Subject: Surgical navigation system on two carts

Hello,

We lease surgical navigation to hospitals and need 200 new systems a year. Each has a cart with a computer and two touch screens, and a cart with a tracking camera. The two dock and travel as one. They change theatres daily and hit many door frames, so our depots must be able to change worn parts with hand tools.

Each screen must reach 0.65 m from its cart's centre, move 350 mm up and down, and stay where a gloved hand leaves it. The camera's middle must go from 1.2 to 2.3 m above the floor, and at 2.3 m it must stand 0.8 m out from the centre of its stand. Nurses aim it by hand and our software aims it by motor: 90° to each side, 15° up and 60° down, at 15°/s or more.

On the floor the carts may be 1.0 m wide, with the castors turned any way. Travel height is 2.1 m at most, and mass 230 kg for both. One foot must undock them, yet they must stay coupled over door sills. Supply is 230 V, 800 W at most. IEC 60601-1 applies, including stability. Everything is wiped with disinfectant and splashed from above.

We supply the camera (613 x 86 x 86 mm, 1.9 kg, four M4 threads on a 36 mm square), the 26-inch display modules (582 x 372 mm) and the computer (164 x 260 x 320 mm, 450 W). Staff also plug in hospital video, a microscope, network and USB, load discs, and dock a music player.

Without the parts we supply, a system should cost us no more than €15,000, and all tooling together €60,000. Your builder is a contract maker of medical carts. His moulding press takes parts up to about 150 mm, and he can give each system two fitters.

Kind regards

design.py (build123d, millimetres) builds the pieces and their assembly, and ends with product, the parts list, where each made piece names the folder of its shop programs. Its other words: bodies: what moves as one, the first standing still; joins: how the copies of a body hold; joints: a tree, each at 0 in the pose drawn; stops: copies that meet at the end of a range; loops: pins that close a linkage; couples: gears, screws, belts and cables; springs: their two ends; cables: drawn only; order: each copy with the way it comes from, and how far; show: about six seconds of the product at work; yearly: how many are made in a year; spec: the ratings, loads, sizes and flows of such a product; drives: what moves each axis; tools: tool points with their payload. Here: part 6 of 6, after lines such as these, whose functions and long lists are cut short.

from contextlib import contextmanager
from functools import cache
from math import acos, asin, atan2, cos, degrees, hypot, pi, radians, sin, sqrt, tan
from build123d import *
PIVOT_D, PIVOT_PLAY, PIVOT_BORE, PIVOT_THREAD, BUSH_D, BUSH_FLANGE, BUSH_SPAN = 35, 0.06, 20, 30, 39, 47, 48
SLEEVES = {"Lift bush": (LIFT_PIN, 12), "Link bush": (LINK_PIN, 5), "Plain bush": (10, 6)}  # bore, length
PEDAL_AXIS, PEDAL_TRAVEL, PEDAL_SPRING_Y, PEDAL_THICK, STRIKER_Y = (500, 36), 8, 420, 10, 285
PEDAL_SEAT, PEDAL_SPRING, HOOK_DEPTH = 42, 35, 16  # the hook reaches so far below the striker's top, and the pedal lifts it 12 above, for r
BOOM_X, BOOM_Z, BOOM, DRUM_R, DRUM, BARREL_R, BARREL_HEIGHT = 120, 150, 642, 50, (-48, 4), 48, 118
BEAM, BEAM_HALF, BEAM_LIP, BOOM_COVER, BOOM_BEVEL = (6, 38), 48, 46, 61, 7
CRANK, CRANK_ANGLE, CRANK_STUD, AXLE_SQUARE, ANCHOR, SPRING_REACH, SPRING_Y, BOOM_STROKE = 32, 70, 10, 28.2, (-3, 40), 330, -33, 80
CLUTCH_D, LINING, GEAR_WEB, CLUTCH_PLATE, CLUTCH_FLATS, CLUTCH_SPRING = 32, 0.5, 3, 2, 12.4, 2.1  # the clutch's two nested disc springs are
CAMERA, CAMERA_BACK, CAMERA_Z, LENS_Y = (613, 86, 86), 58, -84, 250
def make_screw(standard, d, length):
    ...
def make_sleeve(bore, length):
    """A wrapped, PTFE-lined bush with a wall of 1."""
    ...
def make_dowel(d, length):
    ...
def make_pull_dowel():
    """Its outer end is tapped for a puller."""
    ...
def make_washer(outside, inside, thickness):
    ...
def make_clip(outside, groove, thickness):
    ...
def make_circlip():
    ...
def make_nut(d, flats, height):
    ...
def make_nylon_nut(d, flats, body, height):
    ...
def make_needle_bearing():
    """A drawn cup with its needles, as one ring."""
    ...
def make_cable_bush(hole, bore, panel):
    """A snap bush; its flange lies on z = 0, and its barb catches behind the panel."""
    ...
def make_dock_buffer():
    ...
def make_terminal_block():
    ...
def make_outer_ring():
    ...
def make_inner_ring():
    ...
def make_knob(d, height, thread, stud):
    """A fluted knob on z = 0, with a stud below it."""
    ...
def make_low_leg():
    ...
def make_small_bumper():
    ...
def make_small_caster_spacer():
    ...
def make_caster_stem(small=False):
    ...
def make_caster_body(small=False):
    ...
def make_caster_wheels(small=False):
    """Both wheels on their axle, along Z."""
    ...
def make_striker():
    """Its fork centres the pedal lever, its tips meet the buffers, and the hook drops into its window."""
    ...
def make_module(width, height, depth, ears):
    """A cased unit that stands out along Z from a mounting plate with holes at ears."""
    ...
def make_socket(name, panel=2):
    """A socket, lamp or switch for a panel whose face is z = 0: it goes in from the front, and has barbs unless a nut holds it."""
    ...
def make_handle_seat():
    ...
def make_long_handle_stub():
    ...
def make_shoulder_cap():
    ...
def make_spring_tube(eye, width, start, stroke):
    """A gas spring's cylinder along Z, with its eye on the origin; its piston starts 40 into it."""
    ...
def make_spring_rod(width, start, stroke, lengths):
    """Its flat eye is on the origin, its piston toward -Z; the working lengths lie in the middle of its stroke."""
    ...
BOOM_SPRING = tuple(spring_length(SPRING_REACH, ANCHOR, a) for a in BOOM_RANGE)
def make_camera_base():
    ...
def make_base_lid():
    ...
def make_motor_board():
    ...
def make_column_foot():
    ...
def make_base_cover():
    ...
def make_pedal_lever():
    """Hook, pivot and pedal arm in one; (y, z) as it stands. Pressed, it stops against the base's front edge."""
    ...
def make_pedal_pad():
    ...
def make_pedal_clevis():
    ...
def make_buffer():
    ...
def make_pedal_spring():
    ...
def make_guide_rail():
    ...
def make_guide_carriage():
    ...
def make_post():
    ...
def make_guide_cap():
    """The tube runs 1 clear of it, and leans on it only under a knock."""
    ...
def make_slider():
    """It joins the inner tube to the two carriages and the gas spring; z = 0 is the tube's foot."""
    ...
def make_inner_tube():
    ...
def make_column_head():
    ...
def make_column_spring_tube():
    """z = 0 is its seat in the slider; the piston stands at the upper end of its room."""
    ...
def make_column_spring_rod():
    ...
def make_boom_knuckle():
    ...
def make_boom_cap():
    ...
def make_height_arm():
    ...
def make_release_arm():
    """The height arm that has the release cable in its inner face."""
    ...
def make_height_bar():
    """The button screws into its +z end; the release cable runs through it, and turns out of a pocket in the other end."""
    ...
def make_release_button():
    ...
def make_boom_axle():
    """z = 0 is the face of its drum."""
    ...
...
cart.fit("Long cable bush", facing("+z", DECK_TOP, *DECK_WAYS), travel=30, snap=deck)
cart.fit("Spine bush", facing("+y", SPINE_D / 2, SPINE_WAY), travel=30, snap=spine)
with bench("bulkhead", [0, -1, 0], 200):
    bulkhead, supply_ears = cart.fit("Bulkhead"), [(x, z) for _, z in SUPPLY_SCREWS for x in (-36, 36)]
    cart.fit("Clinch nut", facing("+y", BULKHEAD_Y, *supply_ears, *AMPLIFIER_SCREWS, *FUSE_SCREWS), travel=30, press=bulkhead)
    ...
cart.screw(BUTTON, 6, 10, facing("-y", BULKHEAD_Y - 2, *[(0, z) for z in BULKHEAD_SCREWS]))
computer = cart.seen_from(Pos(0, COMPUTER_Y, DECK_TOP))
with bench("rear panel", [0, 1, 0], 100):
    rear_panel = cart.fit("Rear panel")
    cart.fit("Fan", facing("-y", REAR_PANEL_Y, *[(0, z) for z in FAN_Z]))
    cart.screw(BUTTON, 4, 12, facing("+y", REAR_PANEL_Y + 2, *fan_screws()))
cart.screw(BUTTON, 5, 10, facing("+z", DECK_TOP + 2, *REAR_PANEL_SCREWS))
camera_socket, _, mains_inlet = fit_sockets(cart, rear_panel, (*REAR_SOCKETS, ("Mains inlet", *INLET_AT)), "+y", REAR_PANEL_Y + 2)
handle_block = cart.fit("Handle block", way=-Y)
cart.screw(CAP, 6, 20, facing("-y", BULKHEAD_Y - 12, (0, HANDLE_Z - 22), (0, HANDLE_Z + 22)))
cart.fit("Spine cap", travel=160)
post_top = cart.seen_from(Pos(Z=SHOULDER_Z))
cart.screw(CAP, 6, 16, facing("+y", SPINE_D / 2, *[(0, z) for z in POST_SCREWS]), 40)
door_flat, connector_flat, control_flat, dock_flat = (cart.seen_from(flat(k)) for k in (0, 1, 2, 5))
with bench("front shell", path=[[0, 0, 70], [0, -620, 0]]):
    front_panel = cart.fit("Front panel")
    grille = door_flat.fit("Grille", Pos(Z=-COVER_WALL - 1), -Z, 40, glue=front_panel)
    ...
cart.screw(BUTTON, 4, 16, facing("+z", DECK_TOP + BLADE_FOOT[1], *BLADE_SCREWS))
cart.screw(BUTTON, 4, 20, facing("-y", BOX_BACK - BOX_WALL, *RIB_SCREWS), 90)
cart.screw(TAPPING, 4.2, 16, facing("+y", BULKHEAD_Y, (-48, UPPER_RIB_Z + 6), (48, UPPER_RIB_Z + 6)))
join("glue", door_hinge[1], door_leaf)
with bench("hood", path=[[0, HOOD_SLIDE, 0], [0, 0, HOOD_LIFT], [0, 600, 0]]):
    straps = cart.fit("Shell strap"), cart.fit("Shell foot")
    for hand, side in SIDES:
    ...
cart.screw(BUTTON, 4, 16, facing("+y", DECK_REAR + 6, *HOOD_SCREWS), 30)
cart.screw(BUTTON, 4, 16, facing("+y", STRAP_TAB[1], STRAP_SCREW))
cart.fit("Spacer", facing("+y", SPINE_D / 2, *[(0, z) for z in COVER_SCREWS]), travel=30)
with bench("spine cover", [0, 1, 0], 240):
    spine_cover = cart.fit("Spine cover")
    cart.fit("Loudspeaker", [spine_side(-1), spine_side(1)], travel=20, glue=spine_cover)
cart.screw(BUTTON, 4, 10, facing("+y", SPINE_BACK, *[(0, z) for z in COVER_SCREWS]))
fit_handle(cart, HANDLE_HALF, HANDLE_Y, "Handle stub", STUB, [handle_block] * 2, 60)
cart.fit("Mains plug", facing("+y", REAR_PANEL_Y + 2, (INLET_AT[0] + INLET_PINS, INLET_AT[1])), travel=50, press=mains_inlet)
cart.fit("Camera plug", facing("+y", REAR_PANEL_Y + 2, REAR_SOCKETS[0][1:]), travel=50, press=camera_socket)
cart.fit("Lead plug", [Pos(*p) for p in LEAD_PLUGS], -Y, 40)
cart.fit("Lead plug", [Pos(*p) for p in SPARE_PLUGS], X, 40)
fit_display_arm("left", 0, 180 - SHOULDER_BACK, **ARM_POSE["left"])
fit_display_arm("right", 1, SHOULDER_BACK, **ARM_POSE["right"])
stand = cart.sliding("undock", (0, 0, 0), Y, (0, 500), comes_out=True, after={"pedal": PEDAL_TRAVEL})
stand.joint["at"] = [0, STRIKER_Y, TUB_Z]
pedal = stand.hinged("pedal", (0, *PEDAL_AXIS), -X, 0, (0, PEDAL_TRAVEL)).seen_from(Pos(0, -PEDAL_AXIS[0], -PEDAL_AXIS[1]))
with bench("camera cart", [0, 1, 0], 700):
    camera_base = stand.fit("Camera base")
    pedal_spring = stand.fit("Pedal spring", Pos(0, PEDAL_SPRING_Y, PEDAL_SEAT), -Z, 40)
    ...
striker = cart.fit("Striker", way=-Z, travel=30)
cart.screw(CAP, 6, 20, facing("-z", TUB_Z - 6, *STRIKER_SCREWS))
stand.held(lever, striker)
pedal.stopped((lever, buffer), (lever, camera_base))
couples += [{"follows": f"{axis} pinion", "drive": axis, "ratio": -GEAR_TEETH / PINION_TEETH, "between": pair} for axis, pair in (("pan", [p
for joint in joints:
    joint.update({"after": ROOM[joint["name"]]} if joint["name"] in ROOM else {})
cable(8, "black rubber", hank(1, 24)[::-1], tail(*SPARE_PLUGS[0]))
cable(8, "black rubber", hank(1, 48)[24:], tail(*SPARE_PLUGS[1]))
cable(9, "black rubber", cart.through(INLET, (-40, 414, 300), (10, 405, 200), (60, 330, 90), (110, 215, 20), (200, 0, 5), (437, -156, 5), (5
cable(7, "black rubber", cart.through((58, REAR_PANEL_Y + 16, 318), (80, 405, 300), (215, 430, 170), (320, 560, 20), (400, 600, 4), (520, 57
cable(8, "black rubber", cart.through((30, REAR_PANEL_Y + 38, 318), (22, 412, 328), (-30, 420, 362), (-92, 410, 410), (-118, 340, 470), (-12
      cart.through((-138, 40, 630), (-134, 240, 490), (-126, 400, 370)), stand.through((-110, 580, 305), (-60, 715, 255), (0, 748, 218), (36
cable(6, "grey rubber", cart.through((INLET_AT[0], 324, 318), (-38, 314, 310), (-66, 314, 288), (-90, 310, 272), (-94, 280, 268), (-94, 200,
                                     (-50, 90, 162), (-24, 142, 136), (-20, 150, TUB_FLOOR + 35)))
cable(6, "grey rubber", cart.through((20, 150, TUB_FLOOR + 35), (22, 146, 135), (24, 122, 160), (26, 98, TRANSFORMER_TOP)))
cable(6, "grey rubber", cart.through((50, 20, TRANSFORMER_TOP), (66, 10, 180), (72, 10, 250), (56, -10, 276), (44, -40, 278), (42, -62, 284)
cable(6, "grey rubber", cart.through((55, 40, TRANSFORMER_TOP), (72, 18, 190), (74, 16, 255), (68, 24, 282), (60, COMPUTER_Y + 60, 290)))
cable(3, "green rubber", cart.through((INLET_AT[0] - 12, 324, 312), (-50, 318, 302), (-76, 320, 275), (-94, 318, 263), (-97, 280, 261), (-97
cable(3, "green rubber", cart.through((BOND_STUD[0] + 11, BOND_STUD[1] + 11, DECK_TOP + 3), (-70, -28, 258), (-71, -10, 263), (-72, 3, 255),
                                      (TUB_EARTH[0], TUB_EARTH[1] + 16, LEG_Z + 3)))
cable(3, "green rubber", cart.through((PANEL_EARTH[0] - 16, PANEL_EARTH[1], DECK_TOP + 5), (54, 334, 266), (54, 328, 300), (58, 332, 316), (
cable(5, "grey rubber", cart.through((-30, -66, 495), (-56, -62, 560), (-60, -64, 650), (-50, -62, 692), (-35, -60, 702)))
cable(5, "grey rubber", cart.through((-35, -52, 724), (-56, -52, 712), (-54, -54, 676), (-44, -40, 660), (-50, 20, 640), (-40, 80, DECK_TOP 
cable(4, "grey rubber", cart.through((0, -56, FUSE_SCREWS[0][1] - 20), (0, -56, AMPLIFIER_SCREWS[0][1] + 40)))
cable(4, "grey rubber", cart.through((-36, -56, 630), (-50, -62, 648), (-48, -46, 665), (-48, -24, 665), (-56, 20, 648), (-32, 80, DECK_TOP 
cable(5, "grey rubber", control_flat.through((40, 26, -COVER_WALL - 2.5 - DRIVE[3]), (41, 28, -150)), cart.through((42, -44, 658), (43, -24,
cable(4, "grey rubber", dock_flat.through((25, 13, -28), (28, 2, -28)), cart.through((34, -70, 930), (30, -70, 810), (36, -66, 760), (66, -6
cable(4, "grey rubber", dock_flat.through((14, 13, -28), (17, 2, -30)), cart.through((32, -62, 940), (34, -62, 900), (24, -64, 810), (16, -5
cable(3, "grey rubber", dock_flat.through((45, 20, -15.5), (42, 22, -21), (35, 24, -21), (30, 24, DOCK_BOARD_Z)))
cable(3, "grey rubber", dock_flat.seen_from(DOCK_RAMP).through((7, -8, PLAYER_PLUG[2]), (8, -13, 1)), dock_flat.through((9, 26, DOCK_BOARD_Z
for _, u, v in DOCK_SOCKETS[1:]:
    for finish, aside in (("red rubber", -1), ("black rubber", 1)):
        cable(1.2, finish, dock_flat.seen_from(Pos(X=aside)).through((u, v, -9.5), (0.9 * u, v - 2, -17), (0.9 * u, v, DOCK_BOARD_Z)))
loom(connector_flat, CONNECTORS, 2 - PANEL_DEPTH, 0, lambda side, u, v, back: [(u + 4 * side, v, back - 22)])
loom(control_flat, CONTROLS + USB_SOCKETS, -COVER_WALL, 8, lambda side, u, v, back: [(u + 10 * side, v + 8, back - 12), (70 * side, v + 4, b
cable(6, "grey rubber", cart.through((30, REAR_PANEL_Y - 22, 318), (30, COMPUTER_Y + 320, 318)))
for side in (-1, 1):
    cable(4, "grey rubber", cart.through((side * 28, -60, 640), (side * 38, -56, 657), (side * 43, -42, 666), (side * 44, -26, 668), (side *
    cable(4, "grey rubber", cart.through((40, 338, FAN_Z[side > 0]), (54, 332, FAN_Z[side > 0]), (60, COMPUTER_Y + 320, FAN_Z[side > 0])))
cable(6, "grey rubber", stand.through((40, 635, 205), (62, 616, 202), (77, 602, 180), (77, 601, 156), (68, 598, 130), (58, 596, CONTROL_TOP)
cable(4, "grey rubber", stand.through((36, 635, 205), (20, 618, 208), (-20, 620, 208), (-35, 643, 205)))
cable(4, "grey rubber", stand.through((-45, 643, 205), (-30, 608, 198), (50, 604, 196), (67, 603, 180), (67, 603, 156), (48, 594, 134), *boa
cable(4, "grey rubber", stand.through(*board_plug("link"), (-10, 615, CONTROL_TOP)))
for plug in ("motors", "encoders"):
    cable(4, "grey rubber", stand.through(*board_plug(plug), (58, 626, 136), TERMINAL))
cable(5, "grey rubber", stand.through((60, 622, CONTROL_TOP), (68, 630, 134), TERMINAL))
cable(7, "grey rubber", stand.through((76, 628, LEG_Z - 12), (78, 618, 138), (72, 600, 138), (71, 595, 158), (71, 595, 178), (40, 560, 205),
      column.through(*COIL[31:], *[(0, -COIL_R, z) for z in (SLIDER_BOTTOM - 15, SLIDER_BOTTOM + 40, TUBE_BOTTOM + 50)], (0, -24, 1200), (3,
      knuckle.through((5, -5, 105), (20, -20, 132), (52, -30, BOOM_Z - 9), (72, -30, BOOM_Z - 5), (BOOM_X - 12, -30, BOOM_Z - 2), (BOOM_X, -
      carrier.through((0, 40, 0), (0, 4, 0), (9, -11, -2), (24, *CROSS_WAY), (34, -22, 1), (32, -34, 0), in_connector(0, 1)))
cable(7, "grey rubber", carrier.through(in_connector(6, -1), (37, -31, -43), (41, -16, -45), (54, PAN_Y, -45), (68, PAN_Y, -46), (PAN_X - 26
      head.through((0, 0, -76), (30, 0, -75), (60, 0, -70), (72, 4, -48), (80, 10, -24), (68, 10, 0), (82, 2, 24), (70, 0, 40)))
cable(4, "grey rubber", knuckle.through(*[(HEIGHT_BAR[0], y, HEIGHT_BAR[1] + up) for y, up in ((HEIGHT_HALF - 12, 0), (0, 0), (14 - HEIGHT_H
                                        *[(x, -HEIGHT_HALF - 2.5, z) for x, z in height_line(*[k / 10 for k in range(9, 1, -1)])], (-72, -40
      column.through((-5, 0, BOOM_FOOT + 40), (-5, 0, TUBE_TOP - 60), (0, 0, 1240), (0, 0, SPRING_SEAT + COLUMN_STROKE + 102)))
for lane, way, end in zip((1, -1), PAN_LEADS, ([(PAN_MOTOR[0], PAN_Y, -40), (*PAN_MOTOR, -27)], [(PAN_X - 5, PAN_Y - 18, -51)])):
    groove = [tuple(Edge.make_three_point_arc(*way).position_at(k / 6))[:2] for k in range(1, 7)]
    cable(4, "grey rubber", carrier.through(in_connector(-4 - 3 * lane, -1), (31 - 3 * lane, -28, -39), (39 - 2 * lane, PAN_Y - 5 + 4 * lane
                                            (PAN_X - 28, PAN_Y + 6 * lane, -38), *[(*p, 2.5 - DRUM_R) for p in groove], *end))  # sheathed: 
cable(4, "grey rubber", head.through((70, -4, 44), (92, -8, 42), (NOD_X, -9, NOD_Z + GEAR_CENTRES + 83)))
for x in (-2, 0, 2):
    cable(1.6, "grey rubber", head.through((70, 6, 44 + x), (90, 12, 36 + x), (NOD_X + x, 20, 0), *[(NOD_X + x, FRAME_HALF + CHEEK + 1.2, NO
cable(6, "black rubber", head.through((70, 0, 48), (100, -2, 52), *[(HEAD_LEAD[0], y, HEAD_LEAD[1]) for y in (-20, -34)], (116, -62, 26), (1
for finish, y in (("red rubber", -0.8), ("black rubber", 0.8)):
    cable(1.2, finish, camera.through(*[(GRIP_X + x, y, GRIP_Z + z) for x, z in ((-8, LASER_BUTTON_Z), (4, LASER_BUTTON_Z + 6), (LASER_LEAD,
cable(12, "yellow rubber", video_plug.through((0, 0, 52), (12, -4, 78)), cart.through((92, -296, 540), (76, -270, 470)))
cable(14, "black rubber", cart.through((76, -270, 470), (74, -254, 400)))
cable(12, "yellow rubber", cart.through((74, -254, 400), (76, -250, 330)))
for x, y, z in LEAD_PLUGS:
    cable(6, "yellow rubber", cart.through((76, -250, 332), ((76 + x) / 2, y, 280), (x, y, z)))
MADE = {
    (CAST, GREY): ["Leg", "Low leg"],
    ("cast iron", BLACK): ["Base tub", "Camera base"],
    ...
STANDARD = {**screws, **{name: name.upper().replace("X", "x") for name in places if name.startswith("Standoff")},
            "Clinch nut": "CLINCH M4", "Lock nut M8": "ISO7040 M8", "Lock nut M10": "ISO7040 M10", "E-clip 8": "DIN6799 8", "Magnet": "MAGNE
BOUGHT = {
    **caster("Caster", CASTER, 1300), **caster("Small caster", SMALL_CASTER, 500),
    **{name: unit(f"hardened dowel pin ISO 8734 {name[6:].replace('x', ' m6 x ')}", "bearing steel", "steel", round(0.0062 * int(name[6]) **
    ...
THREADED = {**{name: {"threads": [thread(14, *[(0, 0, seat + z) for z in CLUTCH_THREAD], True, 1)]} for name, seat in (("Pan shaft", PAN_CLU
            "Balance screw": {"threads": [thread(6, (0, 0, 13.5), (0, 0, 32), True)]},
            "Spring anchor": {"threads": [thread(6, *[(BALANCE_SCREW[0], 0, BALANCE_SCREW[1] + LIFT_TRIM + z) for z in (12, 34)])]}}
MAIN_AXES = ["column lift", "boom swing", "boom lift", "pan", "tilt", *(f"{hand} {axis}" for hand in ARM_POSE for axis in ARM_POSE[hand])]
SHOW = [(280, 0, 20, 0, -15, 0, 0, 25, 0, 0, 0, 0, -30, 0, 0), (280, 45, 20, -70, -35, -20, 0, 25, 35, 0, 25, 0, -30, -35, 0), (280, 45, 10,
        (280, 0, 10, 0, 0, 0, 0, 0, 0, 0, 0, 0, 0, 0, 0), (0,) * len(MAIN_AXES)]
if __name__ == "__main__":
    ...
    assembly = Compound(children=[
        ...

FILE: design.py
        *[at * make_nylon_nut(10, 16, 8.4, 11.4) for at in places["Lock nut M10"]],  # Lock nut M10
        *[at * make_shoulder_cap() for at in places["Shoulder cap"]],  # Shoulder cap
        *[at * make_camera_base() for at in places["Camera base"]],  # Camera base
        *[at * make_pedal_spring() for at in places["Pedal spring"]],  # Pedal spring
        *[at * make_buffer() for at in places["Buffer"]],  # Buffer
        *[at * make_dock_buffer() for at in places["Dock buffer"]],  # Dock buffer
        *[at * make_pedal_clevis() for at in places["Pedal clevis"]],  # Pedal clevis
        *[at * make_pedal_lever() for at in places["Pedal lever"]],  # Pedal lever
        *[at * make_dowel(8, 28) for at in places["Dowel 8x28"]],  # Dowel 8x28
        *[at * make_pedal_pad() for at in places["Pedal pad"]],  # Pedal pad
        *[at * make_module(140, 90, 40, ((82, 0), (-82, 0))) for at in places["Camera control unit"]],  # Camera control unit
        *[at * make_low_leg() for at in places["Low leg"]],  # Low leg
        *[at * make_small_caster_spacer() for at in places["Small caster spacer"]],  # Small caster spacer
        *[at * make_small_bumper() for at in places["Small bumper"]],  # Small bumper
        *[at * make_caster_stem(True) for at in places["Small caster stem"]],  # Small caster stem
        *[at * make_caster_body(True) for at in places["Small caster body"]],  # Small caster body
        *[at * make_caster_wheels(True) for at in places["Small caster wheels"]],  # Small caster wheels
        *[at * make_screw(CAP, 10, 60) for at in places["Cap screw M10x60"]],  # Cap screw M10x60
        *[at * make_base_lid() for at in places["Base lid"]],  # Base lid
        *[at * make_washer(4.2, 3, 12) for at in places["Standoff M3x12"]],  # Standoff M3x12
        *[at * make_terminal_block() for at in places["Terminal block"]],  # Terminal block
        *[at * make_motor_board() for at in places["Motor board"]],  # Motor board
        *[at * make_screw(BUTTON, 3, 6) for at in places["Button screw M3x6"]],  # Button screw M3x6
        *[at * make_column_foot() for at in places["Column foot"]],  # Column foot
        *[at * make_post() for at in places["Post"]],  # Post
        *[at * make_screw(CAP, 6, 30) for at in places["Cap screw M6x30"]],  # Cap screw M6x30
        *[at * make_slider() for at in places["Slider"]],  # Slider
        *[at * make_guide_rail() for at in places["Guide rail"]],  # Guide rail
        *[at * make_guide_carriage() for at in places["Guide carriage"]],  # Guide carriage
        *[at * make_screw(FLUSH, 5, 10) for at in places["Flush screw M5x10"]],  # Flush screw M5x10
        *[at * make_column_spring_tube() for at in places["Column spring tube"]],  # Column spring tube
        *[at * make_column_spring_rod() for at in places["Column spring rod"]],  # Column spring rod
        *[at * make_inner_tube() for at in places["Inner tube"]],  # Inner tube
        *[at * make_screw(FLUSH, 5, 16) for at in places["Flush screw M5x16"]],  # Flush screw M5x16
        *[at * make_nylon_nut(8, 13, 6.8, 9.2) for at in places["Lock nut M8"]],  # Lock nut M8
        *[at * make_guide_cap() for at in places["Guide cap"]],  # Guide cap
        *[at * make_screw(FLUSH, 6, 20) for at in places["Flush screw M6x20"]],  # Flush screw M6x20
        *[at * make_base_cover() for at in places["Base cover"]],  # Base cover
        *[at * make_screw(CAP, 4, 12) for at in places["Cap screw M4x12"]],  # Cap screw M4x12
        *[at * make_socket("Motor switch") for at in places["Motor switch"]],  # Motor switch
        *[at * make_handle_seat() for at in places["Handle seat"]],  # Handle seat
        *[at * make_screw(CAP, 5, 10) for at in places["Cap screw M5x10"]],  # Cap screw M5x10
        *[at * make_long_handle_stub() for at in places["Long handle stub"]],  # Long handle stub
        *[at * make_screw(CAP, 8, 80) for at in places["Cap screw M8x80"]],  # Cap screw M8x80
        *[at * make_column_head() for at in places["Column head"]],  # Column head
        *[at * make_boom_knuckle() for at in places["Boom knuckle"]],  # Boom knuckle
        *[at * make_boom_axle() for at in places["Boom axle"]],  # Boom axle
        *[at * make_dowel(6, 24) for at in places["Dowel 6x24"]],  # Dowel 6x24
        *[at * make_brake_plate() for at in places["Brake plate"]],  # Brake plate
        *[at * make_boom_cap() for at in places["Boom cap"]],  # Boom cap
        *[at * make_screw(CAP, 3, 10) for at in places["Cap screw M3x10"]],  # Cap screw M3x10
        *[at * make_release_arm() for at in places["Release arm"]],  # Release arm
        *[at * make_screw(BUTTON, 5, 20) for at in places["Button screw M5x20"]],  # Button screw M5x20
        *[at * make_height_arm() for at in places["Height arm"]],  # Height arm
        *[at * make_height_bar() for at in places["Height bar"]],  # Height bar
        *[at * make_release_button() for at in places["Release button"]],  # Release button
        *[at * make_boom_beam() for at in places["Boom beam"]],  # Boom beam
        *[at * make_needle_bearing() for at in places["Needle bearing"]],  # Needle bearing
        *[at * make_washer(BUSH_FLANGE, PIVOT_D + 0.2, BEAM[0] - DRUM[1]) for at in places["Thrust washer"]],  # Thrust washer
        *[at * make_spring_stud() for at in places["Spring stud"]],  # Spring stud
        *[at * make_screw(BUTTON, 8, 20) for at in places["Button screw M8x20"]],  # Button screw M8x20
        *[at * make_crank() for at in places["Crank"]],  # Crank
        *[at * make_circlip() for at in places["Circlip 28"]],  # Circlip 28
        *[at * make_head_carrier() for at in places["Head carrier"]],  # Head carrier
        *[at * make_head_connector() for at in places["Head connector"]],  # Head connector
        *[at * make_bay_cover() for at in places["Bay cover"]],  # Bay cover
        *[at * make_screw(BUTTON, 3, 8) for at in places["Button screw M3x8"]],  # Button screw M3x8
        *[at * make_pan_motor() for at in places["Pan motor"]],  # Pan motor
        *[at * make_motor_shaft(18) for at in places["Pan motor shaft"]],  # Pan motor shaft
        *[at * make_screw(FLUSH, 3, 10) for at in places["Flush screw M3x10"]],  # Flush screw M3x10
        *[at * make_pinion() for at in places["Pinion"]],  # Pinion
        *[at * make_outer_ring() for at in places["Bearing outer ring"]],  # Bearing outer ring
        *[at * make_inner_ring() for at in places["Bearing inner ring"]],  # Bearing inner ring
        *[at * make_encoder_head() for at in places["Encoder head"]],  # Encoder head
        *[at * make_screw(BUTTON, 2.5, 6) for at in places["Button screw M2.5x6"]],  # Button screw M2.5x6
        *[at * make_pan_shaft() for at in places["Pan shaft"]],  # Pan shaft
        *[at * make_encoder_ring() for at in places["Encoder ring"]],  # Encoder ring
        *[at * make_washer(CLUTCH_D, 15.1, LINING) for at in places["Clutch washer"]],  # Clutch washer
        *[at * make_gear() for at in places["Gear"]],  # Gear
        *[at * make_pressure_plate() for at in places["Pressure plate"]],  # Pressure plate
        *[at * make_disc_spring(28, 14.2, 1.6, CLUTCH_SPRING) for at in places["Disc spring"]],  # Disc spring

        *[at * make_nut(14, 21, 7) for at in places["Thin nut M14"]],  # Thin nut M14
        *[at * make_pinion_bridge() for at in places["Pinion bridge"]],  # Pinion bridge
        *[at * make_sleeve(*SLEEVES["Plain bush"]) for at in places["Plain bush"]],  # Plain bush
        *[at * make_screw(FLUSH, 4, 30) for at in places["Flush screw M4x30"]],  # Flush screw M4x30
        *[at * make_head_spine() for at in places["Head spine"]],  # Head spine
        *[at * make_head_bridge() for at in places["Head bridge"]],  # Head bridge
        *[at * make_screw(CAP, 4, 16) for at in places["Cap screw M4x16"]],  # Cap screw M4x16
        *[at * make_washer(15, 5.3, 2) for at in places["Heavy washer M5"]],  # Heavy washer M5
        *[at * make_screw(BUTTON, 5, 12) for at in places["Button screw M5x12"]],  # Button screw M5x12
        *[at * make_head_cheek() for at in places["Head cheek"]],  # Head cheek
        *[at * make_tilt_motor() for at in places["Tilt motor"]],  # Tilt motor
        *[at * make_motor_shaft(8) for at in places["Tilt motor shaft"]],  # Tilt motor shaft
        *[at * make_screw(BUTTON, 3, 12) for at in places["Button screw M3x12"]],  # Button screw M3x12
        *[at * make_tilt_shaft() for at in places["Tilt shaft"]],  # Tilt shaft
        *[at * make_tilt_arm() for at in places["Tilt arm"]],  # Tilt arm
        *[at * make_screw(SET, 4, 5) for at in places["Set screw M4x5"]],  # Set screw M4x5
        *[at * make_magnet() for at in places["Magnet"]],  # Magnet
        *[at * make_dowel(5, 45) for at in places["Dowel 5x45"]],  # Dowel 5x45
        *[at * make_angle_sensor() for at in places["Angle sensor"]],  # Angle sensor
        *[at * make_left_head_cover() for at in places["Left head cover"]],  # Left head cover
        *[at * make_cable_bush(9, 6, 2) for at in places["Cord grip"]],  # Cord grip
        *[at * make_head_seal(0) for at in places["Lower head seal"]],  # Lower head seal
        *[at * make_head_seal(1) for at in places["Upper head seal"]],  # Upper head seal
        *[at * make_screw(FLUSH, 3, 20) for at in places["Flush screw M3x20"]],  # Flush screw M3x20
        *[at * make_right_head_cover() for at in places["Right head cover"]],  # Right head cover
        *[at * make_spring_tube(10, 13.6, 25, BOOM_STROKE) for at in places["Boom spring tube"]],  # Boom spring tube
        *[at * make_spring_rod(13.6, 25, BOOM_STROKE, BOOM_SPRING) for at in places["Boom spring rod"]],  # Boom spring rod
        *[at * make_pull_dowel() for at in places["Dowel 8x35"]],  # Dowel 8x35
        *[at * make_clip(16, 8, 1) for at in places["E-clip 8"]],  # E-clip 8
        *[at * make_boom_link() for at in places["Boom link"]],  # Boom link
        *[at * make_spring_cover() for at in places["Spring cover"]],  # Spring cover
        *[at * make_boom_cover() for at in places["Boom cover"]],  # Boom cover
        *[at * make_camera_adapter() for at in places["Camera adapter"]],  # Camera adapter
        *[at * make_camera_bracket() for at in places["Camera bracket"]],  # Camera bracket
        *[at * make_camera_grip() for at in places["Camera grip"]],  # Camera grip
        *[at * make_laser_button() for at in places["Laser button"]],  # Laser button
        *[at * make_camera_housing() for at in places["Camera housing"]],  # Camera housing
        *[at * make_camera_fascia() for at in places["Camera fascia"]],  # Camera fascia
        *[at * make_optical_beam() for at in places["Optical beam"]],  # Optical beam
        *[at * make_camera_board() for at in places["Camera board"]],  # Camera board
        *[at * make_camera_window() for at in places["Camera window"]],  # Camera window
        *[at * make_camera_lens() for at in places["Camera lens"]],  # Camera lens
        *[at * make_knob(24, 16, 6, 12) for at in places["Clamp knob"]],  # Clamp knob
        *[at * make_screw(CAP, 5, 12) for at in places["Cap screw M5x12"]],  # Cap screw M5x12
        *[at * make_striker() for at in places["Striker"]],  # Striker
    ])

product = {
    "name": "Surgical navigation system with display cart and camera cart",
    "yearly": 200,
    "pieces": {**{name: {"folder": name.lower().replace(" ", "_"), "material": material, "finish": finish, **THREADED.get(name, {})} for (material, finish), names in MADE.items() for name in names},
               **{name: {"bought": size} for name, size in STANDARD.items()}, **BOUGHT},
    "bodies": bodies, "joins": joins, "joints": joints, "stops": stops, "loops": loops, "couples": couples, "cables": cables, "order": order,
    "springs": [{"copy": pedal_spring, "from": [stand.name, [0, PEDAL_SPRING_Y, PEDAL_SEAT + PEDAL_SPRING]], "to": [pedal.name, [0, PEDAL_SPRING_Y, PEDAL_SEAT]]}],
    "drives": [{"joint": name, "by": list(motor), "rated": rated, "peak": peak, "speed": 20, "brake": False} for name, motor, rated, peak in (("pan", pan_motor, 3, 4.5), ("tilt", tilt_motor, 4, 5))],
    "tools": [{"on": "Camera housing-1", "at": bar.at(CAMERA[2], 0, 0), "payload_kg": 0}],
    "show": [{"move": dict(zip(MAIN_AXES, pose)), "seconds": 1.3} for pose in SHOW],
    "spec": {"grams": 200000, "volts": 230, "watts": 800},
}
